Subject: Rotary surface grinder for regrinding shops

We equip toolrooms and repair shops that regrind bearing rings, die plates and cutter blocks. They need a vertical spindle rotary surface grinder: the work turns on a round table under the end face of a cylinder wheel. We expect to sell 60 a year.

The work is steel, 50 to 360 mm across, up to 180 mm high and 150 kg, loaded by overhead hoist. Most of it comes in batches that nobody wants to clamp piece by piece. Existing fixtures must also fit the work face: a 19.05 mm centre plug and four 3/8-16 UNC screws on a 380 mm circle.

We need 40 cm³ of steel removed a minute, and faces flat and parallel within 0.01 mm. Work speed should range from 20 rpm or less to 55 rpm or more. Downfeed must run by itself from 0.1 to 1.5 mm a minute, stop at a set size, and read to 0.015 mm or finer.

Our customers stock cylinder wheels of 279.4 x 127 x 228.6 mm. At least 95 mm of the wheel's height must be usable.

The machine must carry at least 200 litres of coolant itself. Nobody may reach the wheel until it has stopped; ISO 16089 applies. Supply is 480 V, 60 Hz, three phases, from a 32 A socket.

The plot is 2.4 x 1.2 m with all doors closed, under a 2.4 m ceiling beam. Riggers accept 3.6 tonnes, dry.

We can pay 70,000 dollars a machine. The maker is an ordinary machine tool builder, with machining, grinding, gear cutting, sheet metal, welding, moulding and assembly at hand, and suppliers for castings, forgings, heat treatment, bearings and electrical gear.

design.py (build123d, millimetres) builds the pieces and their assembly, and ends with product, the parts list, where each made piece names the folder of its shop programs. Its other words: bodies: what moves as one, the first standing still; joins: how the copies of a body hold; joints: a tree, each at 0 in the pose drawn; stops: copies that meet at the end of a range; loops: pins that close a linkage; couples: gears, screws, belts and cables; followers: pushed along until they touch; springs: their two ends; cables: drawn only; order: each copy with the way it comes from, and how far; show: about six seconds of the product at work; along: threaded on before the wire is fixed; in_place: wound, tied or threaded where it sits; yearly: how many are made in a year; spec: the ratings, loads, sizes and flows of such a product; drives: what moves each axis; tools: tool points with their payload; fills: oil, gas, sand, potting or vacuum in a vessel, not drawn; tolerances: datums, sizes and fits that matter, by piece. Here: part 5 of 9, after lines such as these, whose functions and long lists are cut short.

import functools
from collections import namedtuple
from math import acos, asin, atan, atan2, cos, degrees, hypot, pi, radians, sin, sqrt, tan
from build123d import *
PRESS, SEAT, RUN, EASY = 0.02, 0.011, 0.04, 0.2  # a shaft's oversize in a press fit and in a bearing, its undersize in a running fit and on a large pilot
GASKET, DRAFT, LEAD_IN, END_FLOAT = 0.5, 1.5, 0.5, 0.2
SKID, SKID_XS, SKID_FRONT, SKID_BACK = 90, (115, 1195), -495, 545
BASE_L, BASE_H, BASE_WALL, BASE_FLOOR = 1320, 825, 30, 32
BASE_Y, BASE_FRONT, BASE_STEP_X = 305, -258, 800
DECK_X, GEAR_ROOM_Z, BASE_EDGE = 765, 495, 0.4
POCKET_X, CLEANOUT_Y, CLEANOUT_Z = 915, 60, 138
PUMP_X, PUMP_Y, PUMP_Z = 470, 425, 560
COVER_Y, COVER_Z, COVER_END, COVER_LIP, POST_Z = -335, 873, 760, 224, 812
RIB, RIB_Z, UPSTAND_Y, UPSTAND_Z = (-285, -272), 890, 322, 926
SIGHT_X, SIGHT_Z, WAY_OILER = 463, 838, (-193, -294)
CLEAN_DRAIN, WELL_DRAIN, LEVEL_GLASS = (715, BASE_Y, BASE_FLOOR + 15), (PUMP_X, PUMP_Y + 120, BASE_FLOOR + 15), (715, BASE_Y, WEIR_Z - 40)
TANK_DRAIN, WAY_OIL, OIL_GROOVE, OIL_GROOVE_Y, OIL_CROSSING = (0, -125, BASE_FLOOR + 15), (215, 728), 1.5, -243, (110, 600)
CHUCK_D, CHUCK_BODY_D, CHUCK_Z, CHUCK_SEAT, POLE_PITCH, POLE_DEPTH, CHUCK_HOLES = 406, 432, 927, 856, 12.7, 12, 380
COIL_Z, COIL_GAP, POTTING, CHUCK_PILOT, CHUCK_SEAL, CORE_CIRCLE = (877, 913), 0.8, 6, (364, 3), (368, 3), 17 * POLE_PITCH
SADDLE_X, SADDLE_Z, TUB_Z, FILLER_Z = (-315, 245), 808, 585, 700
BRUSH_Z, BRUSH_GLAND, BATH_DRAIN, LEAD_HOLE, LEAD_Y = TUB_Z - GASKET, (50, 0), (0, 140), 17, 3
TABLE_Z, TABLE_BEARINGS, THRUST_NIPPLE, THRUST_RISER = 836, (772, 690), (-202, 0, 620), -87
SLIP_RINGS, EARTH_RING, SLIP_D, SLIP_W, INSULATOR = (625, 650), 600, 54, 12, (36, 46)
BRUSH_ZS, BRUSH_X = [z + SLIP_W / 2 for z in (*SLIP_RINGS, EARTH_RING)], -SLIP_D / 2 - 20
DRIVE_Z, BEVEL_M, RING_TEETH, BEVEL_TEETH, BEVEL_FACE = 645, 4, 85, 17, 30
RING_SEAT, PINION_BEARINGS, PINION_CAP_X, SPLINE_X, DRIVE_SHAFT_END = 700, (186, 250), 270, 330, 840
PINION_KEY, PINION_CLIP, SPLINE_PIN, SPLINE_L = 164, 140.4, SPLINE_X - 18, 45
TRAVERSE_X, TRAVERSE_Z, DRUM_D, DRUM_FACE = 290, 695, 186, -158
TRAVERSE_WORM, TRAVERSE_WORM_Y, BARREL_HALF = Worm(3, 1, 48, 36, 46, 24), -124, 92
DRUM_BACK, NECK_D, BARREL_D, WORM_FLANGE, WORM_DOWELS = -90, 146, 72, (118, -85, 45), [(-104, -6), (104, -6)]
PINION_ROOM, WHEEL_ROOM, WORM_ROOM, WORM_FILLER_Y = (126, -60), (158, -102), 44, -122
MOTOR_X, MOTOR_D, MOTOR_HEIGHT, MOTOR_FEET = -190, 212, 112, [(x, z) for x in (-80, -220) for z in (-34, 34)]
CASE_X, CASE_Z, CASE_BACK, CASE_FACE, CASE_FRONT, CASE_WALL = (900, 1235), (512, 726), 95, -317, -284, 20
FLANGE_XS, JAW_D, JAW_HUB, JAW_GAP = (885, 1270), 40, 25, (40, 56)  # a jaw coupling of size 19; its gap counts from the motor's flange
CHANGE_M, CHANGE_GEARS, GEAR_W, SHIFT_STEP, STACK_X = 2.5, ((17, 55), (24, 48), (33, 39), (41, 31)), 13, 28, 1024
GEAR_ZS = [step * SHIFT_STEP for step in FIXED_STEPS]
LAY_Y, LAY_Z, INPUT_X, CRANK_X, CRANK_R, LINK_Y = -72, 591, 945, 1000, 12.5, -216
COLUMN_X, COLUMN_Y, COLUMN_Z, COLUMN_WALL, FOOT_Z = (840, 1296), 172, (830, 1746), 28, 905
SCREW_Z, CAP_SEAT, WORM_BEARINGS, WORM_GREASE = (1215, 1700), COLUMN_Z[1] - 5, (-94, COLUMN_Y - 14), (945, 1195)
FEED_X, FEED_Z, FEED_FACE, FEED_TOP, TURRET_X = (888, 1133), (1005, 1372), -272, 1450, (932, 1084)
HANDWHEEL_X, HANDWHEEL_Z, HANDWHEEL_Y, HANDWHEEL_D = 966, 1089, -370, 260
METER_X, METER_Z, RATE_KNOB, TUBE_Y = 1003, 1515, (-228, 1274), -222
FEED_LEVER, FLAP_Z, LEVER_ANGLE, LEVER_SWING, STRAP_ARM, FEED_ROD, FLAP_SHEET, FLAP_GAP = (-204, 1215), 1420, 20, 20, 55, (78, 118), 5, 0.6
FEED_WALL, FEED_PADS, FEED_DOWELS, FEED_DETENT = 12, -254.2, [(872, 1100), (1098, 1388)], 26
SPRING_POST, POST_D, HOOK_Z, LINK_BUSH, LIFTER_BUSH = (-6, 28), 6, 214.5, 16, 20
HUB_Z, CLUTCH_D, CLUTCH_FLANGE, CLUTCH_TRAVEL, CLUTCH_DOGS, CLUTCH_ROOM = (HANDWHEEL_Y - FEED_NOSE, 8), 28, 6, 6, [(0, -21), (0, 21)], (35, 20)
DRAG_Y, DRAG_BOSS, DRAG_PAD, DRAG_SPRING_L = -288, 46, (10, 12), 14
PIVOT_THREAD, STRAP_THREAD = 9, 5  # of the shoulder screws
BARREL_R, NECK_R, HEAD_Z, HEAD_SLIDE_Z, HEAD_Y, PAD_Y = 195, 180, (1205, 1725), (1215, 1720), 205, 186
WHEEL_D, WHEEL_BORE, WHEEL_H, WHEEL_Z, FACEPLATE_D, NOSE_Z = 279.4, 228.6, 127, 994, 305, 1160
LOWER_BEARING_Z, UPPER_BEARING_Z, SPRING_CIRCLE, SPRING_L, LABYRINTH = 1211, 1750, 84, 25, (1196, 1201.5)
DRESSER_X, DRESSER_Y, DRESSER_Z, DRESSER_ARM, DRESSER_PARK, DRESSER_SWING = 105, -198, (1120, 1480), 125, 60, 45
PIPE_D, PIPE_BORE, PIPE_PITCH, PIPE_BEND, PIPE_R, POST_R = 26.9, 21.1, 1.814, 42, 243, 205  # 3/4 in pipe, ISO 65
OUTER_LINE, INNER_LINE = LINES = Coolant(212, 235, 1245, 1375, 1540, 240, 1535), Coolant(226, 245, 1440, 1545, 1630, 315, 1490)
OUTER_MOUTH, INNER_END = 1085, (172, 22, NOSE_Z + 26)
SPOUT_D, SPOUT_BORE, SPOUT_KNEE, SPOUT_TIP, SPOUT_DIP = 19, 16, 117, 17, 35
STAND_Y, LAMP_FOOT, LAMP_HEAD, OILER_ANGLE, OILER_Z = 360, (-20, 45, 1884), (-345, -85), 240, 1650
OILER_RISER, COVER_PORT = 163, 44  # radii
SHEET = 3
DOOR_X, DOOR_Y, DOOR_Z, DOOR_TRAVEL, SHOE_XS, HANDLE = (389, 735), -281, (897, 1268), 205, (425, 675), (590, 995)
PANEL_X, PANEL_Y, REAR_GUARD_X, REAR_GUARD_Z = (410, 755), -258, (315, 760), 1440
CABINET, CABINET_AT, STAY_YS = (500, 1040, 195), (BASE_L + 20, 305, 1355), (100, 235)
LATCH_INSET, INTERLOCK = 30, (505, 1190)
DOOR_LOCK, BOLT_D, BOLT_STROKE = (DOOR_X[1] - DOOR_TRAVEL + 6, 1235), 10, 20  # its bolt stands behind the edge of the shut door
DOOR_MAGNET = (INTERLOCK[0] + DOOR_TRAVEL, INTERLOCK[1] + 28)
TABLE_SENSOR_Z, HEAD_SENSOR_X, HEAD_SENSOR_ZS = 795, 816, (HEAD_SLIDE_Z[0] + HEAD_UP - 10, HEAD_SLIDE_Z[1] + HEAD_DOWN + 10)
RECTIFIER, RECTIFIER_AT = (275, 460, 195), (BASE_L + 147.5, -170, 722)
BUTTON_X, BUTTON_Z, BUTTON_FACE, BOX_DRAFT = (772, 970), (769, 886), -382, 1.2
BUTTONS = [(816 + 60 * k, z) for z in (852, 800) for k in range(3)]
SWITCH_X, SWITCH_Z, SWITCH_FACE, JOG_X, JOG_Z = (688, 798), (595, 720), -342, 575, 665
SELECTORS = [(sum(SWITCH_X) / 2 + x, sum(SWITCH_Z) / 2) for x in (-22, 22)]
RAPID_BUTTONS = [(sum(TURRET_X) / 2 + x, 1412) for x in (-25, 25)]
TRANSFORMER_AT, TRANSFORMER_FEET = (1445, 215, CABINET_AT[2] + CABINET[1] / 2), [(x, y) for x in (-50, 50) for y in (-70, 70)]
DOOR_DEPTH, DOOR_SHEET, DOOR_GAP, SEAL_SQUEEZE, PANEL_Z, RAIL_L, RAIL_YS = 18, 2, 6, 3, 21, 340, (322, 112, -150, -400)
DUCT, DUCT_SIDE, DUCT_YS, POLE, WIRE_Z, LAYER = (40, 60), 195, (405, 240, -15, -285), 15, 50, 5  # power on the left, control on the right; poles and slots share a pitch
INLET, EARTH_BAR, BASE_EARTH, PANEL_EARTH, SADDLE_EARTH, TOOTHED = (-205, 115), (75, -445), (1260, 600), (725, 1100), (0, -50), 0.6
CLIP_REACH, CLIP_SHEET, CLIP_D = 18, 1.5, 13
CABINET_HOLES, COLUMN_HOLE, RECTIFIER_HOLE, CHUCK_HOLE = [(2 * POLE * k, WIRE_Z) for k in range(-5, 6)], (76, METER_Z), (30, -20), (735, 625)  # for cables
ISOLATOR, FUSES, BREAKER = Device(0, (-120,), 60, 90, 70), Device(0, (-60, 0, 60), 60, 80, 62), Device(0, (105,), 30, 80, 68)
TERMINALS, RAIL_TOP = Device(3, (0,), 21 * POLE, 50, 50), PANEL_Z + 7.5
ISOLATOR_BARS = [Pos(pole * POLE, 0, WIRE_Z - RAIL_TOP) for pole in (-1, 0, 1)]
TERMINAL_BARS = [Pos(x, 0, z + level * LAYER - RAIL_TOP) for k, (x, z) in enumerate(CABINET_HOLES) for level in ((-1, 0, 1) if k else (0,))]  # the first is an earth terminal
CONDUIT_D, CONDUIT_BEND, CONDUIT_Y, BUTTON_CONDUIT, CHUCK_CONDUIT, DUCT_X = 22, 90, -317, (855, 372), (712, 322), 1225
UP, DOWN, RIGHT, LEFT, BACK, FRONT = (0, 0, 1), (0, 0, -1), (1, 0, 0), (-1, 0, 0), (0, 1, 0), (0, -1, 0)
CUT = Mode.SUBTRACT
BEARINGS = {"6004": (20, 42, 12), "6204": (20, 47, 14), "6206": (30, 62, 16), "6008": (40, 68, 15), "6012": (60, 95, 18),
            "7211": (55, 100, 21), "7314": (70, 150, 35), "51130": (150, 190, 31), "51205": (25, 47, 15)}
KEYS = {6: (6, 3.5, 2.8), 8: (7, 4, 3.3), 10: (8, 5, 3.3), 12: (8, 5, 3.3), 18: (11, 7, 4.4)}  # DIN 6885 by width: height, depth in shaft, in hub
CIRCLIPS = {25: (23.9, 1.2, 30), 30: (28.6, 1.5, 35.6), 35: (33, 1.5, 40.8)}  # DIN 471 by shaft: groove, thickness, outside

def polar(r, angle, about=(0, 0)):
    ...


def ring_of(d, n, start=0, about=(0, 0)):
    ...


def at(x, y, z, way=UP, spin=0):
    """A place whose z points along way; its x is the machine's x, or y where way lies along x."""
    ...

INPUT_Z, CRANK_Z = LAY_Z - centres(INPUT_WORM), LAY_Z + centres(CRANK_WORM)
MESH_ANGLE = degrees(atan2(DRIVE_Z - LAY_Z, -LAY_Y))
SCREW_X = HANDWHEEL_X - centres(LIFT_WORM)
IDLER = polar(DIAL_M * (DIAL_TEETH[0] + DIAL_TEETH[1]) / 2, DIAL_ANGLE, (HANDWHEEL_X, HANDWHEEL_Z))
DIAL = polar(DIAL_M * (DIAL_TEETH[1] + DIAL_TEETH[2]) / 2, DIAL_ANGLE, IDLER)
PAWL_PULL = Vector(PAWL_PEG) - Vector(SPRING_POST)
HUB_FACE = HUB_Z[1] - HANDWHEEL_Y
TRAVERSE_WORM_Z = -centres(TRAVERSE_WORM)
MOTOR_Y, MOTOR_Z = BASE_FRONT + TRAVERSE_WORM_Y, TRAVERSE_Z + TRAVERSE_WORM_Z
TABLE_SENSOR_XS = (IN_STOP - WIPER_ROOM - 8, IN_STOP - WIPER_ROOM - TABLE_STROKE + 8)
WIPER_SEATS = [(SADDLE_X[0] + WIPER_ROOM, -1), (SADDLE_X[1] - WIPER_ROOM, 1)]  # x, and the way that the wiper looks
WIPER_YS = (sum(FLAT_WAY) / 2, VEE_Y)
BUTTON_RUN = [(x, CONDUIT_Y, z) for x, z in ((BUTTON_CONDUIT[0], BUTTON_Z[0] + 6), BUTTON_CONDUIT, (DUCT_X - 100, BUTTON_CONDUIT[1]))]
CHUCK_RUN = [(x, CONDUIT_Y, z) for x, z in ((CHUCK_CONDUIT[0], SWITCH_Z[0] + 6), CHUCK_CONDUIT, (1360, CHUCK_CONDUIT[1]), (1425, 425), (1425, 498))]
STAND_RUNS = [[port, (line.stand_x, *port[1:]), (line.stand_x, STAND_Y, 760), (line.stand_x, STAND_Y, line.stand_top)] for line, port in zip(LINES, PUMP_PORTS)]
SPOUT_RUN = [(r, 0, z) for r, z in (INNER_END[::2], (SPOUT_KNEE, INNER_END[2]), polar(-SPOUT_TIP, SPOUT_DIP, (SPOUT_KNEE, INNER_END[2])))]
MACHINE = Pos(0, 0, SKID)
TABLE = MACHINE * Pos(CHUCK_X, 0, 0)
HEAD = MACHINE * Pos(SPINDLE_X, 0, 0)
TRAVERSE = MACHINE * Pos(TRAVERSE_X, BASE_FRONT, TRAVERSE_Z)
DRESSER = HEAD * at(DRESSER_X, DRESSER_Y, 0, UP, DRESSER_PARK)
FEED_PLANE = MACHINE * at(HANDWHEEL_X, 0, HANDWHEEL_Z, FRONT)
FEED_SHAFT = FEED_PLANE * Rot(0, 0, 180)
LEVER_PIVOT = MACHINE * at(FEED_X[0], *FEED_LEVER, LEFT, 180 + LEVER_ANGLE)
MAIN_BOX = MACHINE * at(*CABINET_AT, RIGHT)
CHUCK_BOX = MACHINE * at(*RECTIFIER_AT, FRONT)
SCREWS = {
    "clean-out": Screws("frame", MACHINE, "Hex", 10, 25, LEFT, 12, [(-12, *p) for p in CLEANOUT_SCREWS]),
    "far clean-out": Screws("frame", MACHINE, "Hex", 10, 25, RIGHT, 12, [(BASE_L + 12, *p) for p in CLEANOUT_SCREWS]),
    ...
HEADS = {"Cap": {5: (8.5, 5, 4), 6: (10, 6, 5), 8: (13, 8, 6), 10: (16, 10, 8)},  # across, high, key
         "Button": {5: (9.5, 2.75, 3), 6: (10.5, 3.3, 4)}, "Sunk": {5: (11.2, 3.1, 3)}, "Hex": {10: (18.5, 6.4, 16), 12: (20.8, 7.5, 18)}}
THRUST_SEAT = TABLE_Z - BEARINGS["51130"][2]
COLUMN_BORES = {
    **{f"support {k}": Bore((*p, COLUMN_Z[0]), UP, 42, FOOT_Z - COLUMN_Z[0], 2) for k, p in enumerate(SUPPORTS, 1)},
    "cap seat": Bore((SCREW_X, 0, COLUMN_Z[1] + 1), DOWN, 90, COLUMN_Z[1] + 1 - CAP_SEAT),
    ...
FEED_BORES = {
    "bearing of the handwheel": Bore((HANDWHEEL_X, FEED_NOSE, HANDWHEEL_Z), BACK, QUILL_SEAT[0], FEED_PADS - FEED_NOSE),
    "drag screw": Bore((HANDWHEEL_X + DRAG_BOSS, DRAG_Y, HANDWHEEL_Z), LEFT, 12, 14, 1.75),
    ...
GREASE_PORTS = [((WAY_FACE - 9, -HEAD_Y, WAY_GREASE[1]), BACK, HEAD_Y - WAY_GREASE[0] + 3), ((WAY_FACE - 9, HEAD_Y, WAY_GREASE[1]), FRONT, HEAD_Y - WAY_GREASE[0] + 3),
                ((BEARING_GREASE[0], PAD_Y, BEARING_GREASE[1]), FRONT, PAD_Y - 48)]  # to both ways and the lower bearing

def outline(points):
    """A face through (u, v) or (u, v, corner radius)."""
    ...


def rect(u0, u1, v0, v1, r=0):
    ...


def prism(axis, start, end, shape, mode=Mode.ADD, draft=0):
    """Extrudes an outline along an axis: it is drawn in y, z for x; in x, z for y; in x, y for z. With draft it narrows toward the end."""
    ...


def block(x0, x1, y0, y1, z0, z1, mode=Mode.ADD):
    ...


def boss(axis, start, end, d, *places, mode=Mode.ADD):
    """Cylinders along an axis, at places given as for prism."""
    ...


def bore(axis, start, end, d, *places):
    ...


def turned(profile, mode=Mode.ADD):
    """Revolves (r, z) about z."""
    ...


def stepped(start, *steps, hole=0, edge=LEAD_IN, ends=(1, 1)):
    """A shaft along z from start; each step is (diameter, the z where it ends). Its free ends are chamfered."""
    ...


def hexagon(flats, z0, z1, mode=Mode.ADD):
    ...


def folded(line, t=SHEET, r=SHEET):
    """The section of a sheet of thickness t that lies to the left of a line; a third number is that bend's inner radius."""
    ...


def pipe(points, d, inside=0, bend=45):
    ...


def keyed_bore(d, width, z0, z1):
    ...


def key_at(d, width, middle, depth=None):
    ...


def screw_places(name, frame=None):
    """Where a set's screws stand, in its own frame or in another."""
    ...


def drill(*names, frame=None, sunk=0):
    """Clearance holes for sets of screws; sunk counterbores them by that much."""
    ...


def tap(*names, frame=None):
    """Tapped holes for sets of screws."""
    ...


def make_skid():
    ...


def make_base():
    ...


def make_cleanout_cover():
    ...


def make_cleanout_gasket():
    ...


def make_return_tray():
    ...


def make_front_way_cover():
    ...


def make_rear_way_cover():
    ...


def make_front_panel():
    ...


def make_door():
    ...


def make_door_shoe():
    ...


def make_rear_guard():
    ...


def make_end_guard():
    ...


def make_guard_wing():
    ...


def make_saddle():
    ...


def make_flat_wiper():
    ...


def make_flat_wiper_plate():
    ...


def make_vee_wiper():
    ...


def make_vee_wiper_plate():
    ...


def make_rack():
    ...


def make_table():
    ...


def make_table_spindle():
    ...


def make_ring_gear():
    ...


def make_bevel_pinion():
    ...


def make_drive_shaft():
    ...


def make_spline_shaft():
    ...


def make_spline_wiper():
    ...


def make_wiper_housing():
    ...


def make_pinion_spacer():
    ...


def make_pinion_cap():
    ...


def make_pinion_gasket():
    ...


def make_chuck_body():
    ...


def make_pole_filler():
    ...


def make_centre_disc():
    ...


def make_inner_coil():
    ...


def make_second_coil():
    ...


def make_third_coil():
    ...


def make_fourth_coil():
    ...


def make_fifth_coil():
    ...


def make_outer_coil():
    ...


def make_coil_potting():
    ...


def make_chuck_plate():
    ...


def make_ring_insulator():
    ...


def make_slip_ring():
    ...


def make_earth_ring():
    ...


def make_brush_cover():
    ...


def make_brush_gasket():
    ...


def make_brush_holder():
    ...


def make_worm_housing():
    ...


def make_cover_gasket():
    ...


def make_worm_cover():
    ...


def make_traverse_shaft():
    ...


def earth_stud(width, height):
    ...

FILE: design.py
def make_button_conduit():
    with BuildPart() as conduit:
        pipe(BUTTON_RUN, CONDUIT_D, 18, CONDUIT_BEND)
    return conduit.part


def make_chuck_conduit():
    with BuildPart() as conduit:
        pipe(CHUCK_RUN, CONDUIT_D, 18, CONDUIT_BEND)
    return conduit.part


# ---------------------------------------------------------------- bought parts
@functools.cache
def make_screw(kind, d, length):
    across, high, key = HEADS[kind][d]
    with BuildPart() as screw:
        turned([(0, -length), (d / 2 - 0.6, -length), (d / 2, 0.6 - length), (d / 2, 0), (0, 0)])
        if kind == "Hex":
            hexagon(key, 0, high)
        elif kind == "Sunk":
            turned([(0, -high), (d / 2, -high), (across / 2, 0), (0, 0)])
            hexagon(key, -0.6 * high, 0, CUT)
        else:
            turned([(0, 0), (across / 2, 0), (across / 2, high, 0.1 * d if kind == "Cap" else 0.8 * high), (0, high)])
            hexagon(key, 0.45 * high, high, CUT)
    return screw.part


@functools.cache
def make_ring(inside, outside, width):
    """A bush, washer or seal."""
    with BuildPart() as ring:
        turned(rect(inside / 2, outside / 2, 0, width))
        chamfer(ring.edges().filter_by(GeomType.CIRCLE), 0.4)
    return ring.part


def make_circlip(d):
    root, thickness, outside = CIRCLIPS[d]
    with BuildPart() as clip:
        turned(rect(root / 2, outside / 2, 0.05, 0.05 + thickness))
        block(0, outside, -1.5, 1.5, 0, 2 * thickness, CUT)
    return clip.part


def make_tab_washer(d, outside):
    with BuildPart() as washer:  # its inner tab lies in the shaft's slot, and an outer one is bent into the nut's
        turned(rect(d / 2 + 0.1, outside / 2 - 4, 0, 1.5))
        block(d / 2 - 2.5, d / 2 + 1, -4, 4, 0, 1.5)
        block(d / 2 + 1, outside / 2 - 0.5, -2.8, 2.8, 0, 1.5)
        block(outside / 2 - 2, outside / 2 - 0.5, -2.8, 2.8, 0, 7)
    return washer.part


@functools.cache
def make_grub(d, length):
    """A set screw or a taper plug, whose socket face lies on z = 0."""
    with BuildPart() as grub:
        stepped(-length, (d, 0))
        hexagon(d / 2, -0.4 * length, 0, CUT)
    return grub.part


@functools.cache
def make_oil_elbow():
    with BuildPart() as elbow:  # the tube leaves toward -y
        stepped(-8, (10, 0), ends=(1, 0))
        block(-6, 6, -6, 6, 0, 14)
        boss("y", -18, -6, 10, (0, 8))
        bore("z", -8, 8, 3)
        bore("y", -18, 3, 4, (0, 8))
    return elbow.part


@functools.cache
def make_grease_nipple():
    with BuildPart() as nipple:
        turned([(1, -5.5), (4, -5.5), (4, 3), (2.4, 4), (2.4, 6), (3.25, 7.5), (2, 10), (1, 10)])
        hexagon(9, 0, 3)
        bore("z", 0, 3, 2)
    return nipple.part


@functools.cache
def make_ball_oiler():
    with BuildPart() as oiler:
        stepped(-10, (8 + 4 * PRESS, 0), hole=4)
        with Locations((0, 0, -2.2)):
            Sphere(2.2)
    return oiler.part


@functools.cache
def make_hose_tail():
    with BuildPart() as tail:  # with the hose's end and its clip
        hexagon(32, -14, 0)
        stepped(0, (30, 8), (36, 20), (25, 34), ends=(0, 1))
        boss("y", -12, 12, 9, (21, 14))
        bore("z", -14, 0, PIPE_D)
        bore("z", 0, 34, 19)
    return tail.part


@functools.cache
def make_grommet(d, length, rim, hole):
    with BuildPart() as grommet:
        stepped(-length, (d, 0), (rim, 2), hole=hole)
    return grommet.part


def make_door_seal(width, height):
    x, y, rim = width / 2, height / 2, DOOR_DEPTH - DOOR_GAP
    with BuildPart() as seal:  # on the door's rim; the cabinet's edge presses into it
        for inset, z0, z1, mode in ((0.2, rim, DOOR_DEPTH + SEAL_SQUEEZE, Mode.ADD), (DOOR_SHEET, rim - 4, rim, Mode.ADD), (13, 0, 2 * DOOR_DEPTH, CUT)):
            block(inset - x, x - inset, inset - y, y - inset, z0, z1, mode)
    return seal.part


def make_o_ring(inside, cord):
    with BuildPart() as ring:
        Torus((inside + cord) / 2, cord / 2)
    return ring.part


def race(number, gap):
    """Where a bearing's rings meet, from below upward; an angular contact bearing's line leans."""
    d, outside, width = BEARINGS[number]
    r, lean = (d + 0.32 * (outside - d) + gap) / 2, {"7314": 3, "7211": -2}.get(number, 0)
    return [(r + lean, 0), (r - lean, width)]


@functools.cache
def make_inner_ring(number):
    d, _, width = BEARINGS[number]
    with BuildPart() as ring:
        turned([(d / 2, width, 1), (d / 2, 0, 1), *race(number, 0)])
    return ring.part


@functools.cache
def make_outer_ring(number):
    _, outside, width = BEARINGS[number]
    with BuildPart() as ring:
        turned([(outside / 2, width, 1), (outside / 2, 0, 1), *race(number, RUN)])
    return ring.part


def make_housing_washer(number):
    d, outside, height = BEARINGS[number]
    return make_ring(d + 2, outside, 0.7 * height)


def make_shaft_washer(number):
    d, outside, height = BEARINGS[number]
    with BuildPart() as washer:
        turned(rect(d / 2, outside / 2 - 1, 0.7 * height, height, 1))
    return washer.part


@functools.cache
def make_nut(d, flats, height):
    with BuildPart() as nut:
        hexagon(flats, 0, height)
        bore("z", 0, height, d)
    return nut.part


@functools.cache
def make_locknut(d, outside, width):
    with BuildPart() as nut:
        stepped(0, (outside - 12, 1), (outside, width), hole=d, edge=0.3)
        with PolarLocations(outside / 2, 4):
            Box(5, 6, 2 * width, mode=CUT)
    return nut.part


@functools.cache
def make_key(width, length, height=None):
    with BuildPart() as key:
        with BuildSketch(Plane.YZ):
            SlotOverall(length, width, rotation=90)
        extrude(amount=height or KEYS[width][0])
    return key.part


@functools.cache
def make_pin(d, length):
    with BuildPart() as pin:
        stepped(0, (d, length))
    return pin.part


def make_clip():
    with BuildPart() as clip:
        turned(rect(4, 8, 0, 1))
        prism("z", 0, 1, [(0, 0), polar(12, -26), polar(12, 26)], CUT)
    return clip.part


@functools.cache
def make_shoulder_screw(length, threaded=PIVOT_THREAD):
    with BuildPart() as screw:
        stepped(-threaded, (6, 0), (8 - RUN, length + 0.2), (13, length + 4))
        hexagon(4, length + 1.5, length + 4, CUT)
    return screw.part


@functools.cache
def make_ball_knob(d, thread):
    with BuildPart() as knob:
        Sphere(d / 2)
        bore("z", -d, 0, thread)
    return knob.part


@functools.cache
def make_plug(d, length, head):
    with BuildPart() as plug:
        stepped(-length, (d, 0), (head, 5), edge=1)
        hexagon(12, 0, 5, CUT)
    return plug.part


@functools.cache
def make_ball_plunger():
    with BuildPart() as plunger:
        stepped(0, (10, 22))
        turned([(0, 0), (2.3, 0), (3.02, 1), (3.02, 6.6), (0, 6.6)], CUT)
    return plunger.part


@functools.cache
def make_plunger_ball():
    with BuildPart() as ball:
        Sphere(3)
    return ball.part


def make_oil_cup(thread):
    with BuildPart() as cup:
        stepped(-14, (thread, 0), (thread + 6, 24))
        boss("y", -14, 34, 32, (0, 30))
        boss("y", 34, 40, 36, (0, 30))
    return cup.part


def make_way_oiler():
    with BuildPart() as oiler:
        stepped(-10, (10, 0), (15, 22), (24, 58), (27, 64))
    return oiler.part


def make_lubricator():
    with BuildPart() as lubricator:
        prism("z", 0, 6, rect(-75, 75, -14, 14, 5))
        prism("y", -115, 5, rect(-55, 55, 3, 135, 12))
        boss("y", 5, 14, 40, (0, 75))
        boss("z", 135, 150, 10, (0, -20))  # the plunger and its knob
        boss("z", 150, 164, 32, (0, -20))
        boss("y", -127, -115, 12, (-25, 23), (25, 23))
        bore("y", -127, -115, 4, (-25, 23), (25, 23))
        bore("z", 0, 6, 6.6, (-65, 0), (65, 0))
    return lubricator.part


def make_spout():
    with BuildPart() as nut:
        hexagon(32, -4, 14)
        bore("z", 0, 14, PIPE_D)
        bore("z", -4, 0, SPOUT_BORE)
    with BuildPart() as spout:  # aims the coolant inside the lip of the faceplate's gutter
        add(at(*SPOUT_RUN[0], RIGHT) * nut.part)
        pipe(SPOUT_RUN, SPOUT_D, SPOUT_BORE, 30)
    return spout.part


def make_wheel():
    with BuildPart() as wheel:
        turned(rect(WHEEL_BORE / 2, WHEEL_D / 2, 0, WHEEL_H))
        for z in (35, 70):  # wire bands
            turned(rect(WHEEL_D / 2 - 1, WHEEL_D / 2 + 1.2, z, z + 6))
    return wheel.part


def make_star_cutter():
    with BuildPart() as cutter:
        prism("z", 0.1, 10, [polar(17.5 if k % 2 else 13, 15 * k + 15) for k in range(24)])
        bore("z", 0, 10, 8)
    return cutter.part


def make_brush():
    with BuildPart() as brush:
        block(-4, 4, -4, 4, 0, 8)
        boss("z", 8, 36, 12.08)  # knurled
    return brush.part


@functools.cache
def make_flange_motor():
    with BuildPart() as motor:  # IEC 80 B5
        turned([(0, -245), (78, -245, 18), (78, -170), (72, -170), (72, -62), (60, -52), (60, -10), (100, -10), (100, 0), (65, 0), (65, 3.5), (40, 3.5), (40, 0), (0, 0)])
        with Locations((0, 0, -116)), PolarLocations(74, 24):
            Box(8, 3, 104)
        prism("x", 60, 125, rect(-42, 42, -155, -70, 8))
        boss("y", -62, -42, 22, (100, -113))  # gland
        with Locations((0, 0, -245)), PolarLocations(38, 12):  # grille of the fan
            Box(36, 7, 6, mode=CUT)
        bore("z", -10, 0, 12, *ring_of(165, 4, 45))
        bore("z", -200, 0, 20)
    return motor.part


@functools.cache
def jaws(count):
    """Sectors of 30 degrees round the axis of a jaw coupling."""
    with BuildSketch() as sectors:
        with PolarLocations(0, count, 30):
            add(outline([polar(r, angle) for r, angle in ((13, -15), (JAW_D, -15), (JAW_D, 15), (13, 15))]))
        Circle(JAW_D / 2 - 0.2, mode=Mode.INTERSECT)
    return sectors.sketch


def make_jaw_hub():
    with BuildPart() as hub:
        boss("z", -JAW_HUB, 0, JAW_D)
        prism("z", 0, JAW_GAP[1] - JAW_GAP[0] - 2, jaws(3))
        keyed_bore(19, 6, -JAW_HUB, 0)
    return hub.part


def make_spider():
    width = JAW_GAP[1] - JAW_GAP[0]
    with BuildPart() as spider:
        turned(rect(9, JAW_D / 2 - 0.5, 0, width))
        prism("z", 0, width, jaws(6), CUT)
    return spider.part


def make_motor_shaft():
    with BuildPart() as shaft:
        stepped(-199.9, (20 - RUN, 0), (19 + SEAT, 40))
        block(6, 12, -3, 3, 4, 36)
    return shaft.part


def make_traverse_motor():
    r = MOTOR_D / 2
    with BuildPart() as motor:
        turned([(0, -398), (88, -398, 10), (88, -285), (r - 3, -283, 6), (r - 3, -268), (r, -268), (r, -72), (r - 3, -72), (r - 8, -30, 40), (36, -10), (36, 0), (0, 0)])
        block(60, MOTOR_HEIGHT, -47, 47, -240, -60)
        for angle, z0, z1 in ((168, -262, -200), (98, -215, -110)):  # terminal cover and rating plate
            with Locations(at(0, 0, z0, UP, angle - 25)):
                Cylinder(r + 2.5, z1 - z0, 50, align=None)
        bore("x", MOTOR_HEIGHT - 17, MOTOR_HEIGHT, 10, *[(z, x) for x, z in MOTOR_FEET])
        bore("z", -398, -392, 14, *ring_of(110, 6))
        bore("z", -200, 0, 20)
    return motor.part


def make_pump():
    with BuildPart() as pump:
        turned([(0, -330), (64, -330, 8), (64, -280, 8), (32, -270), (32, 0), (98, 0), (98, 10), (50, 10), (50, 60), (70, 70), (70, 250, 20), (0, 250)])
        prism("x", -100, -40, rect(-42, 42, 10, 54, 6))
        prism("x", 50, 105, rect(-36, 36, 134, 206, 8))  # terminal box and gland
        boss("x", 105, 125, 22, (0, 170))
        bore("x", -100, -85, PIPE_D, (-20, 32), (20, 32))
        bore("x", -85, -55, PIPE_BORE, (-20, 32), (20, 32))
        block(-62, -14, -24, 24, 24, 40, CUT)
        bore("z", -300, 30, 16, (-20, 0))
        bore("z", -320, -292, 110)
        bore("z", -330, -320, 8, *ring_of(24, 6), *ring_of(46, 12))  # strainer
        bore("z", -300, 200, 16)
        bore("z", 0, 10, 11, *ring_of(165, 4, 45))
    return pump.part


def make_pump_rotor():
    with BuildPart() as rotor:
        stepped(-300, (100, -296), (16 - RUN, 199.9))
        with Locations((0, 0, -308)), PolarLocations(32, 6):
            Box(34, 3, 17)
    return rotor.part


@functools.cache
def make_valve():
    with BuildPart() as valve:
        hexagon(36, -40, 40)
        boss("z", -22, 22, 44)
        boss("x", 0, 32, 22, (0, 0))
        for side in (-1, 1):
            bore("z", side * 25, side * 40, PIPE_D)
        bore("z", -25, 25, 19)
        Sphere(16, mode=CUT)
        bore("x", 0, 32, 10, (0, 0))
    return valve.part


@functools.cache
def make_valve_lever():
    with BuildPart() as lever:
        Sphere(16 - RUN)
        boss("x", 0, 40, 10 - RUN, (0, 0))
        bore("z", -16, 16, 19)
        prism("y", -9, 9, folded([(35.2, -10), (35.2, 22), (48, 38), (48, 105)]))
    return lever.part


def make_lamp():
    elbow = (0, 0, 38)
    with BuildPart() as lamp:
        stepped(-18, (12, 0), (30, 6), (16, 30))
        with Locations(elbow, (LAMP_HEAD[0] + 36, LAMP_HEAD[1] + 9, -6)):
            Sphere(17)
        pipe([elbow, (*LAMP_HEAD, -10)], 15)
        boss("z", -85, 0, 52, LAMP_HEAD)
        bore("z", -85, -60, 26, LAMP_HEAD)
    return lamp.part


def make_bulb():
    with BuildPart() as bulb:
        turned([(0, -58), (36, -58, 20), (52, -44, 4), (22, -14, 8), (20, 0), (13, 0), (13, 22), (0, 22)])
    return bulb.part


def make_ammeter():
    with BuildPart() as meter:
        turned([(0, -40), (40, -40), (40, 0), (56, 0), (56, 8), (45, 8), (44, 16, 2), (37, 16), (37, 14), (38, 14), (38, 13), (0, 13)])
        bore("z", 0, 8, 5.5, *ring_of(100, 3, 90))
    return meter.part


def make_ammeter_face():
    with BuildPart() as face:
        boss("z", 13, 14, 76)
        block(-40, 40, -40, -6, 13, 14, CUT)
        bore("z", 13, 14, 34, (0, -12))
    return face.part


@functools.cache
def make_button(cap=20, height=14):
    with BuildPart() as button:
        stepped(-40, (20, -16), (22, 0), (30, 8), (cap, height))
    return button.part


def make_selector():
    with BuildPart() as switch:
        add(make_button())
        block(-4, 4, -16, 16, 14, 28)
    return switch.part


@functools.cache
def make_rail(length):
    with BuildPart() as rail:  # EN 60715, 35 x 7.5
        prism("x", -length / 2, length / 2, folded([(-17.5, 6.5), (-13.5, 6.5), (-13.5, 0), (13.5, 0), (13.5, 6.5), (17.5, 6.5)], 1, 0.5))
        bore("z", 0, 1, 5.5, (12 - length / 2, 0), (length / 2 - 12, 0))
    return rail.part


def poles(width):
    """The places of the poles or slots across a width."""
    count = int((width - 8) / 2 // POLE)
    return [k * POLE for k in range(-count, count + 1)]


@functools.cache
def make_device(width, height, depth):
    """Switchgear that snaps onto a top-hat rail."""
    half = height / 2
    with BuildPart() as device:
        side = [(17.6, 0), (17.6, -1.05), (16.9, -1.05), (17.8, -4), (half, -4), (half, 0.6 * depth), (0.55 * half, 0.6 * depth), (0.55 * half, depth)]
        prism("x", -width / 2, width / 2, side + [(-y, z) for y, z in side[::-1]])
        bore("z", 0.6 * depth - 4, 0.6 * depth, 6, *[(x, way * 0.78 * half) for x in poles(width) for way in (-1, 1)])  # terminal screws
    return device.part


@functools.cache
def make_starter(width, height, depth):
    with BuildPart() as starter:  # contactor above; overload relay below, with its dial and reset
        add(make_device(width, height, depth))
        block(-width / 2, width / 2, -1, 1, 0.6 * depth, depth, CUT)
        block(-10, 10, 10, 22, depth - 3, depth, CUT)
        boss("z", depth, depth + 3, 11, (-10, -16), (10, -16))
    return starter.part


@functools.cache
def make_modular(width, height, depth):
    """A row of terminals or fuse carriers."""
    with BuildPart() as row:
        add(make_device(width, height, depth))
        with Locations([(x - POLE / 2, 0, depth) for x in poles(width)[1:]]):
            Box(1, height, 0.8 * depth, mode=CUT)
    return row.part


@functools.cache
def make_duct(length):
    width, height = DUCT
    with BuildPart() as duct:  # with its lid on
        block(-length / 2, length / 2, -width / 2, width / 2, 0, height)
        block(-length / 2, length / 2, 2 - width / 2, width / 2 - 2, 2, height - 2, CUT)
        with Locations([(x, 0, height / 2) for x in poles(length)]):
            Box(7, width, height - 16, mode=CUT)
    return duct.part


def make_earth_bar():
    with BuildPart() as bar:
        block(-68, 68, -6, 6, 0, 10)
        boss("z", 10, 13, 7, *[(x, 0) for x in poles(100)])
        bore("y", -6, 6, 5, *[(x, 5) for x in poles(100)])
        drill("earth bar", frame=MAIN_BOX * Pos(*EARTH_BAR, PANEL_Z))
    return bar.part


def make_supply_plug():
    with BuildPart() as inlet:  # IEC 60309, 32 A, three poles and earth
        prism("z", 0, 6, rect(-37.5, 37.5, -37.5, 37.5, 7))
        stepped(-28, (49, 0), (63, 62), edge=1)
        bore("z", 16, 62, 57.3)
        boss("z", 16, 58, 6, *ring_of(30.3, 4))
        drill("inlet", frame=SUPPLY_PLUG)
    return inlet.part


@functools.cache
def make_cable_clip():
    near, far = CLIP_REACH - CLIP_D / 2, CLIP_REACH + CLIP_D / 2
    with BuildPart() as clip:
        prism("x", -7, 7, folded([(-8, 0), (near, 0, 1), (near, CLIP_D), (far, CLIP_D), (far, 1)], CLIP_SHEET, 6))
        bore("z", 0, CLIP_SHEET, 6.6)
    return clip.part


@functools.cache
def make_toothed_washer():
    with BuildPart() as washer:
        prism("z", 0, TOOTHED, [polar(5 if k % 2 else 4, 20 * k) for k in range(18)])
        bore("z", 0, TOOTHED, 5.3)
    return washer.part


@functools.cache
def make_current_bar(length):
    with BuildPart() as bar:  # inside a device, from its upper clamp to its lower one
        Box(7, length, 2)
    return bar.part


def make_terminal_strip():
    with BuildPart() as row:
        add(make_modular(*TERMINALS[2:]))
        with Locations(TERMINAL_BARS):
            add(make_current_bar(TERMINALS.height), mode=CUT)
    return row.part


def make_isolator():
    with BuildPart() as isolator:
        add(make_device(*ISOLATOR[2:]))
        with Locations(ISOLATOR_BARS):
            add(make_current_bar(ISOLATOR.height), mode=CUT)
        block(-3, 3, -3, 3, ISOLATOR.depth, CABINET[2] + DOOR_DEPTH - PANEL_Z - 48)
    return isolator.part


@functools.cache
def make_latch():
    with BuildPart() as latch:
        stepped(-25.9, (28, -2), (22, 5), hole=12)
    return latch.part


@functools.cache
def make_latch_cam():
    with BuildPart() as cam:
        prism("z", -31, -26, rect(SHEET + 2 - LATCH_INSET, 10, -12, 12, 9))
        prism("x", -LATCH_INSET, 10, [(-12, -31), (12, -31), (12, -30), (3, -26), (-3, -26), (-12, -30)], Mode.INTERSECT)  # its ramps draw the door onto its seal
        stepped(-30, (12 - RUN, 5.1), (20, 10))
        block(-10, 10, -1, 1, 7, 10, CUT)
    return cam.part


@functools.cache
def make_gland():
    with BuildPart() as gland:
        turned([(0, -8), (10, -8), (10, 0), (11, 0), (11, 24, 3), (0, 24)])
        hexagon(24, 0, 5)
        bore("z", -8, 24, 13.2)
    return gland.part


@functools.cache
def make_door_lock():
    with BuildPart() as lock:
        prism("z", 0, 36, rect(-30, 30, -20, 20, 4))
        bore("z", 0, 8, BOLT_D)
        bore("z", 8, BOLT_STROKE + 12, BOLT_D + 4)
        tap("door lock", frame=LOCK)
    return lock.part


def make_door_bolt():
    with BuildPart() as bolt:
        stepped(-6, (BOLT_D - RUN, BOLT_STROKE + 8), (BOLT_D + 4 - RUN, BOLT_STROKE + 12))
    return bolt.part


def make_interlock_half():
    with BuildPart() as half:
        prism("z", 0, 9, rect(-18, 18, -13, 13, 2))
        bore("z", 0, 9, 5.5, (-11, 0), (11, 0))
    return half.part


def make_control_transformer():
    with BuildPart() as transformer:
        prism("z", 0, 100, rect(-70, 70, -85, 85, 6))
        bore("z", 0, 14, 6, *TRANSFORMER_FEET)
        bore("z", 0, 20, 16)
    return transformer.part


def make_traverse_switch():
    with BuildPart() as switch:
        prism("z", 0, 4, rect(-14, 14, -55, 55, 5))
        prism("z", 0, 38, rect(-32, 32, -40, 40, 8))
        boss("z", 38, 58, 10)
        with Locations((0, 0, 64)):
            Sphere(14)
        bore("z", 0, 4, 5.5, (0, -47), (0, 47))
    return switch.part


def make_conduit_body():
    with BuildPart() as body:
        prism("y", -18, 11.9, rect(-115, 22, -19, 19, 12))
        boss("y", 0, 30, PIPE_D, (0, 0))
        bore("x", -115, -100, CONDUIT_D, (0, 0))
        bore("x", -100, 0, 18, (0, 0))
        bore("y", -9, 30, 18, (0, 0))
    return body.part


@functools.cache
def make_conduit_clip():
    wall = -BASE_Y - CONDUIT_Y
    with BuildPart() as clip:
        boss("x", -9, 9, CONDUIT_D + 4, (0, 0))
        block(-9, 9, 0, 20, -20, 20, CUT)
        block(-9, 9, 0, wall, -CONDUIT_D / 2 - 2, -CONDUIT_D / 2)
        block(-9, 9, wall - 2, wall, -30, -CONDUIT_D / 2)
        bore("x", -9, 9, CONDUIT_D, (0, 0))
        bore("y", 0, wall, 6.6, (0, -22))
    return clip.part


def make_door_handle():
    with BuildPart() as handle:
        pipe([(0, -65, 4), (0, -65, 45), (0, 65, 45), (0, 65, 4)], 13, bend=34)
        for y in (-65, 65):
            prism("z", 0, 4, rect(-11, 11, y - 18, y + 18, 4))
            bore("z", 0, 11, 6, (0, y))
    return handle.part


@functools.cache
def make_hinge_pin():
    with BuildPart() as half:
        stepped(-35, (14, 0), (8 - RUN, 22))
        block(-10, 0, 3, 16, -35, -1)
    return half.part


@functools.cache
def make_hinge_socket():
    with BuildPart() as half:
        stepped(0, (14, 35))
        block(-10, 0, -13, -3, 1, 35)
        bore("z", 0, 24, 8)
    return half.part


# ---------------------------------------------------------------- places
CLEANOUTS = [MACHINE, MACHINE * at(BASE_L, 2 * CLEANOUT_Y, 0, UP, 180)]
DRIVE_SHAFT = TABLE * at(0, 0, DRIVE_Z, RIGHT)
SLEEVE = MACHINE * at(0, 0, DRIVE_Z, RIGHT)
LAYSHAFT = MACHINE * at(CRANK_X, LAY_Y, LAY_Z, RIGHT, MESH_ANGLE)
CLUSTER = LAYSHAFT * at(0, 0, STACK_X - CRANK_X, UP, 180)
INPUT_SHAFT = MACHINE * at(INPUT_X, LAY_Y, INPUT_Z, BACK, 270)
CRANK_SHAFT = MACHINE * at(CRANK_X, 0, CRANK_Z, FRONT)
TABLE_MOTOR = MACHINE * at(INPUT_X, BASE_Y, INPUT_Z, FRONT, 90)
RAPID_MOTOR = MACHINE * at(HANDWHEEL_X, COLUMN_Y, HANDWHEEL_Z, FRONT)
PINION_SHAFT = TRAVERSE * at(0, 0, 0, FRONT)
WORM_SHAFT = TRAVERSE * at(0, TRAVERSE_WORM_Y, TRAVERSE_WORM_Z, RIGHT, 90)
TRAVERSE_MOTOR = MACHINE * at(MOTOR_X, MOTOR_Y, MOTOR_Z, RIGHT)
LIFT = MACHINE * Pos(SCREW_X, 0, 0)
IDLER_STUD = MACHINE * at(IDLER[0], -242, IDLER[1], FRONT)
DIAL_SHAFT = MACHINE * at(DIAL[0], -242, DIAL[1], FRONT)
RATE_SHAFT = MACHINE * at(FEED_X[1], *RATE_KNOB, RIGHT)
PAWL_SPRING = FEED_PLANE * Plane((*SPRING_POST, HOOK_Z), x_dir=UP, z_dir=PAWL_PULL).location * Pos(0, 0, POST_D / 2)
CLUTCH_SPRING = FEED_SHAFT * Pos(0, 0, HUB_FACE - CLUTCH_ROOM[1])
DRAG = MACHINE * at(HANDWHEEL_X + (18 - RUN) / 2, DRAG_Y, HANDWHEEL_Z, RIGHT)
DRAG_SPRING = DRAG * Pos(0, 0, DRAG_PAD[1])
PRELOAD_SPRINGS = [HEAD * Pos(*p, UPPER_BEARING_Z - 5 - SPRING_L) for p in ring_of(SPRING_CIRCLE, 6)]
LEVER_DETENT = LEVER_PIVOT * at(*polar(FEED_DETENT, LEVER_SWING / 2), -0.1, DOWN)
RATE_DETENT = RATE_SHAFT * at(0, FEED_DETENT, -0.1, DOWN)
SPOUT = HEAD * Rot(0, 0, INNER_LINE.angle + INNER_END[1])
CUTTER = DRESSER * at(DRESSER_ARM - 5, 0, WHEEL_Z - 18, RIGHT)
BUTTON_PLACES = [MACHINE * at(x, BUTTON_FACE - SHEET, z, FRONT) for x, z in BUTTONS]
RAPID_PLACES = [MACHINE * at(x, FEED_FACE + 4, z, FRONT) for x, z in RAPID_BUTTONS]

SELECTOR_PLACES = [MACHINE * at(x, SWITCH_FACE - SHEET, z, FRONT) for x, z in SELECTORS]
ISOLATOR_HANDLE = MAIN_BOX * Pos(*ISOLATOR.xs, RAIL_YS[0], CABINET[2] + DOOR_DEPTH)
SUPPLY_PLUG = MAIN_BOX * at(INLET[0], -CABINET[1] / 2, INLET[1], FRONT)
SIDE_DUCTS = [MAIN_BOX * at(x, (DUCT_YS[0] + DUCT_YS[-1]) / 2, PANEL_Z, UP, 90) for x in (-DUCT_SIDE, DUCT_SIDE)]
CABLE_CLIPS = [MACHINE * place * at(0, 0, -CLIP_SHEET, UP, spin) for name, spin in (("base clips", 0), ("column clips", 90)) for place in screw_places(name)]
# Each end sensor, and how far from its face its lock nut bears
SENSORS = [*[(MACHINE * at(HEAD_SENSOR_X, HEAD_Y + 2, z, BACK), 23) for z in HEAD_SENSOR_ZS], *[(MACHINE * at(x, UPSTAND_Y - 20, TABLE_SENSOR_Z, BACK), 20) for x in TABLE_SENSOR_XS]]
GLANDS = [*[MAIN_BOX * at(x, -CABINET[1] / 2, z, FRONT) for x, z in CABINET_HOLES], MACHINE * at(CABINET_AT[0], *COLUMN_HOLE, LEFT), CHUCK_BOX * at(*RECTIFIER_HOLE, 0, DOWN)]
PUMP = MACHINE * Pos(PUMP_X, PUMP_Y, PUMP_Z)
LOCK = MACHINE * at(DOOR_LOCK[0], PANEL_Y + SHEET, DOOR_LOCK[1], BACK)
INTERLOCK_HALVES = [MACHINE * at(INTERLOCK[0], PANEL_Y, INTERLOCK[1], FRONT), MACHINE * at(DOOR_MAGNET[0], DOOR_Y + SHEET, DOOR_MAGNET[1], BACK)]
PINION_CAP = DRIVE_SHAFT * Pos(0, 0, PINION_CAP_X)
BULKHEAD = MACHINE * at(DECK_X, 0, DRIVE_Z, LEFT)
INPUT_CAP = MACHINE * at(INPUT_X, CASE_BACK + GASKET, INPUT_Z, BACK)
WORM_COVER = TRAVERSE * at(0, DRUM_FACE, 0, FRONT)
WORM_CAP = TRAVERSE * at(BARREL_HALF, TRAVERSE_WORM_Y, TRAVERSE_WORM_Z, RIGHT)
TUBE_SOCKET = TRAVERSE * at(-BARREL_HALF, TRAVERSE_WORM_Y, TRAVERSE_WORM_Z, LEFT, 180)
COUPLINGS = [TRAVERSE_MOTOR * at(0, 0, 2, UP, 90), FEED_SHAFT * Pos(0, 0, 2 - COLUMN_Y)]
JAW_HUBS = [TABLE_MOTOR * at(0, 0, z, way) for z, way in zip(JAW_GAP, (UP, DOWN))]
FLAT_WIPERS, VEE_WIPERS = ([TABLE * at(x, y, 0, UP, 90 - 90 * way) for x, way in WIPER_SEATS] for y in WIPER_YS)
# Oil elbows, all with their tubes downward: at the vee way, outside and inside the rear wall, at the flat way
OIL_ELBOWS = [MACHINE * at(x, y, z, way, 180 if way == BACK else 0) for (x, z), y, way in (
    (WAY_OIL, BASE_Y, BACK), (OIL_CROSSING, BASE_Y, BACK), (OIL_CROSSING, BASE_Y - BASE_WALL, FRONT), (WAY_OIL, BASE_FRONT + BASE_WALL, BACK))]
HEAD_ELBOWS = [HEAD * at(*polar(r, OILER_ANGLE), z, UP, OILER_ANGLE + turn) for r, z, turn in ((OILER_RISER, HEAD_Z[1] + 14, -90), (COVER_PORT, UPPER_BEARING_Z + 46, 90))]
NIPPLES = [*[HEAD * at(*spot, tuple(-Vector(way))) for spot, way, _ in GREASE_PORTS], LIFT * Pos(0, 0, CAP_SEAT + 6), MACHINE * at(*COLUMN_BORES["grease"].at, BACK),
           TABLE * at(*THRUST_NIPPLE, LEFT)]
FEED_BOX_PINS = [MACHINE * at(*FEED_BORES[name].at, FEED_BORES[name].way) * Pos(0, 0, -9) for name in ("dial index", "rate index", "lever stop 1", "lever stop 2")]
HOSE_TAILS = [*[MACHINE * Pos(run[-1]) for run in STAND_RUNS], *[HEAD * at(*polar(PIPE_R, line.angle), line.top, UP, line.angle) for line in LINES]]
# On the back of each cabinet, on its door, on the front panel and on the brush cover, with the thickness of the sheet
EARTH_STUDS = [(box * at(*earth_stud(width, height), z, way), t) for box, (width, height, depth) in ((MAIN_BOX, CABINET), (CHUCK_BOX, RECTIFIER))
               for z, way, t in ((0, UP, SHEET), (depth + DOOR_DEPTH, DOWN, DOOR_SHEET))]
EARTH_STUDS += [(MACHINE * at(PANEL_EARTH[0], PANEL_Y + SHEET, PANEL_EARTH[1], FRONT), SHEET), (TABLE * Pos(*SADDLE_EARTH, BRUSH_Z - 6), 6)]


def fixed_gear_place(speed):
    return SLEEVE * at(0, 0, STACK_X + GEAR_ZS[speed], UP, MESH_ANGLE)


def valve_place(line):
    return HEAD * at(*polar(PIPE_R, line.angle), line.valve, UP, line.stem)


def door_place(frame, size):
    return frame * at(0, 0, size[2] + DOOR_DEPTH, DOWN)


def hinge_places(frame, size):
    width, height, depth = size
    return [frame * at(width / 2 + 10, y, depth, BACK) for y in (height / 2 - 90, 90 - height / 2)]


def latch_place(frame, size):
    return frame * Pos(LATCH_INSET - size[0] / 2, 0, size[2] + DOOR_DEPTH)


def on_rail(device):
    return [MAIN_BOX * Pos(x, RAIL_YS[device.rail], RAIL_TOP) for x in device.xs]


def placed_screws(*size):
    return [group.frame * place * make_screw(*size) for name, group in SCREWS.items() if group[2:5] == size for place in screw_places(name)]


if __name__ == "__main__":
    assembly = Compound(children=[
        # Base and guards
        *[Pos(x, 0, 0) * make_skid() for x in SKID_XS],  # Skid
        MACHINE * make_base(),  # Base-1
        *[place * make_cleanout_gasket() for place in CLEANOUTS],  # Cleanout gasket
        *[place * make_cleanout_cover() for place in CLEANOUTS],  # Cleanout cover
        MACHINE * at(*TANK_DRAIN, LEFT) * make_plug(PIPE_D, 16, 38),  # Drain plug-1
        MACHINE * at(*CLEAN_DRAIN, BACK) * make_plug(PIPE_D, 16, 38),  # Drain plug-2
        MACHINE * at(*WELL_DRAIN, BACK) * make_plug(PIPE_D, 16, 38),  # Drain plug-3
        MACHINE * make_return_tray(),  # Return tray-1
        MACHINE * make_front_way_cover(),  # Front way cover-1
        MACHINE * at(SIGHT_X, COVER_Y, SIGHT_Z, FRONT) * make_plug(PIPE_D, 10, 46),  # Sight glass-1
        MACHINE * at(*LEVEL_GLASS, BACK) * make_plug(PIPE_D, 10, 46),  # Sight glass-2
        MACHINE * Pos(*WAY_OILER, COVER_Z) * make_way_oiler(),  # Way oiler-1
        MACHINE * make_rear_way_cover(),  # Rear way cover-1
        MACHINE * at(-120, UPSTAND_Y, 830, BACK, 180) * make_lubricator(),  # Lubricator-1
        *[place * make_oil_elbow() for place in OIL_ELBOWS],  # Oil elbow
        MACHINE * at(WAY_OIL[0], BASE_FRONT + 1, WAY_OIL[1], FRONT) * make_grub(10, 8),  # Taper plug M10-1
        BULKHEAD * make_spline_wiper(),  # Spline wiper-1
        BULKHEAD * make_wiper_housing(),  # Wiper housing-1
        BULKHEAD * Pos(0, 0, 3) * make_ring(40, 52, 7),  # Wiper seal-1
        MACHINE * make_front_panel(),  # Front panel-1
        MACHINE * make_rear_guard(),  # Rear guard-1
        MACHINE * make_door(),  # Door-1
        *[MACHINE * Pos(x, 0, 0) * make_door_shoe() for x in SHOE_XS],  # Door shoe
        MACHINE * at(HANDLE[0], DOOR_Y, HANDLE[1], FRONT) * make_door_handle(),  # Door handle-1
        TABLE * make_end_guard(),  # End guard-1
        TABLE * make_guard_wing(),  # Guard wing-1
        # Table and chuck
        TABLE * make_saddle(),  # Saddle-1
        TABLE * make_rack(),  # Rack-1
        TABLE * at(SADDLE_X[0] - 47, 0, FILLER_Z, LEFT, 180) * make_oil_cup(PIPE_D),  # Filler cup-1
        TABLE * at(*BATH_DRAIN, TUB_Z, DOWN) * make_grub(16, 10),  # Taper plug M16-1
        *[place * make_flat_wiper() for place in FLAT_WIPERS],  # Flat wiper
        *[place * make_flat_wiper_plate() for place in FLAT_WIPERS],  # Flat wiper plate
        *[place * make_vee_wiper() for place in VEE_WIPERS],  # Vee wiper
        *[place * make_vee_wiper_plate() for place in VEE_WIPERS],  # Vee wiper plate
        TABLE * Pos(0, 0, THRUST_SEAT) * make_housing_washer("51130"),  # Housing washer 51130-1
        TABLE * Pos(0, 0, THRUST_SEAT) * make_shaft_washer("51130"),  # Shaft washer 51130-1
        *[TABLE * Pos(0, 0, z) * make_outer_ring("6012") for z in TABLE_BEARINGS],  # Outer ring 6012
        *[TABLE * Pos(0, 0, z) * make_inner_ring("6012") for z in TABLE_BEARINGS],  # Inner ring 6012
        TABLE * make_table(),  # Table-1
        TABLE * Pos(0, 0, DRIVE_Z) * make_ring_gear(),  # Ring gear-1
        TABLE * make_table_spindle(),  # Table spindle-1
        TABLE * at(0, 0, TABLE_BEARINGS[1], DOWN) * make_tab_washer(60, 80),  # Tab washer MB12-1
        TABLE * at(0, 0, TABLE_BEARINGS[1] - 1.5, DOWN) * make_locknut(60, 80, 11),  # Locknut KM12-1
        TABLE * make_ring_insulator(),  # Ring insulator-1
        *[TABLE * Pos(0, 0, z) * make_slip_ring() for z in SLIP_RINGS],  # Slip ring
        TABLE * Pos(0, 0, EARTH_RING) * make_earth_ring(),  # Earth ring-1
        TABLE * make_chuck_body(),  # Chuck body-1
        TABLE * Pos(0, 0, CHUCK_Z) * make_pole_filler(),  # Pole filler-1
        TABLE * Pos(0, 0, CHUCK_Z) * make_centre_disc(),  # Centre disc-1
        TABLE * Pos(0, 0, COIL_Z[0]) * make_inner_coil(),  # Inner coil-1
        TABLE * Pos(0, 0, COIL_Z[0]) * make_second_coil(),  # Second coil-1
        TABLE * Pos(0, 0, COIL_Z[0]) * make_third_coil(),  # Third coil-1
        TABLE * Pos(0, 0, COIL_Z[0]) * make_fourth_coil(),  # Fourth coil-1
        TABLE * Pos(0, 0, COIL_Z[0]) * make_fifth_coil(),  # Fifth coil-1
        TABLE * Pos(0, 0, COIL_Z[0]) * make_outer_coil(),  # Outer coil-1
        TABLE * Pos(0, 0, COIL_Z[0]) * make_coil_potting(),  # Coil potting-1
        TABLE * Pos(0, 0, CHUCK_SEAT - 1.15) * make_o_ring(*CHUCK_SEAL),  # Chuck O-ring-1
        TABLE * make_chuck_plate(),  # Chuck plate-1
        TABLE * make_brush_cover(),  # Brush cover-1
        TABLE * Pos(0, 0, TUB_Z) * make_brush_gasket(),  # Brush gasket-1
        TABLE * make_brush_holder(),  # Brush holder-1
        *[TABLE * at(-SLIP_D / 2, 0, z, LEFT) * make_brush() for z in BRUSH_ZS],  # Brush
        DRIVE_SHAFT * make_drive_shaft(),  # Drive shaft-1
        DRIVE_SHAFT * make_spline_shaft(),  # Spline shaft-1
        DRIVE_SHAFT * at(0, -15, SPLINE_PIN, BACK) * make_pin(8, 30),  # Pin 8x30-1
        DRIVE_SHAFT * make_bevel_pinion(),  # Bevel pinion-1
        DRIVE_SHAFT * key_at(25, 8, PINION_KEY) * make_key(8, 28),  # Key 8x28-1
        *[DRIVE_SHAFT * Pos(0, 0, x) * make_outer_ring("6206") for x in PINION_BEARINGS],  # Outer ring 6206
        *[DRIVE_SHAFT * Pos(0, 0, x) * make_inner_ring("6206") for x in PINION_BEARINGS],  # Inner ring 6206
        DRIVE_SHAFT * Pos(0, 0, PINION_BEARINGS[0] + 16) * make_pinion_spacer(),  # Pinion spacer-1
        DRIVE_SHAFT * Pos(0, 0, PINION_CLIP) * make_circlip(25),  # Circlip 25-1
        DRIVE_SHAFT * Pos(0, 0, PINION_BEARINGS[1] + 16) * make_circlip(30),  # Circlip 30-1
        PINION_CAP * make_pinion_gasket(),  # Pinion gasket-1
        PINION_CAP * make_pinion_cap(),  # Pinion cap-1
        PINION_CAP * Pos(0, 0, 7) * make_ring(30, 47, 7),  # Shaft seal-1
        # Traverse
        TRAVERSE * make_worm_housing(),  # Worm housing-1
        WORM_COVER * make_worm_cover(),  # Worm cover-1
        WORM_COVER * make_cover_gasket(),  # Cover gasket-1
        *[TRAVERSE * at(x, -10, z, BACK) * make_pin(8, 20) for x, z in WORM_DOWELS],  # Dowel
        TRAVERSE * at(DRUM_D / 2 - 1, WORM_FILLER_Y, 0, RIGHT) * make_grub(16, 10),  # Taper plug M16-2
        TRAVERSE * at(0, TRAVERSE_WORM_Y, TRAVERSE_WORM_Z - BARREL_D / 2, DOWN) * make_grub(10, 8),  # Taper plug M10-2
        WORM_CAP * Pos(0, 0, 16) * make_grub(10, 8),  # Taper plug M10-3
        PINION_SHAFT * Pos(0, 0, -PINION_ROOM[1]) * make_ring(30, 40, 7),  # Traverse seal-1
        *[TRAVERSE * at(0, y, 0, BACK) * make_ring(30, 36, 20) for y in (0, WHEEL_ROOM[1])],  # Bush 30
        PINION_SHAFT * make_traverse_shaft(),  # Traverse shaft-1
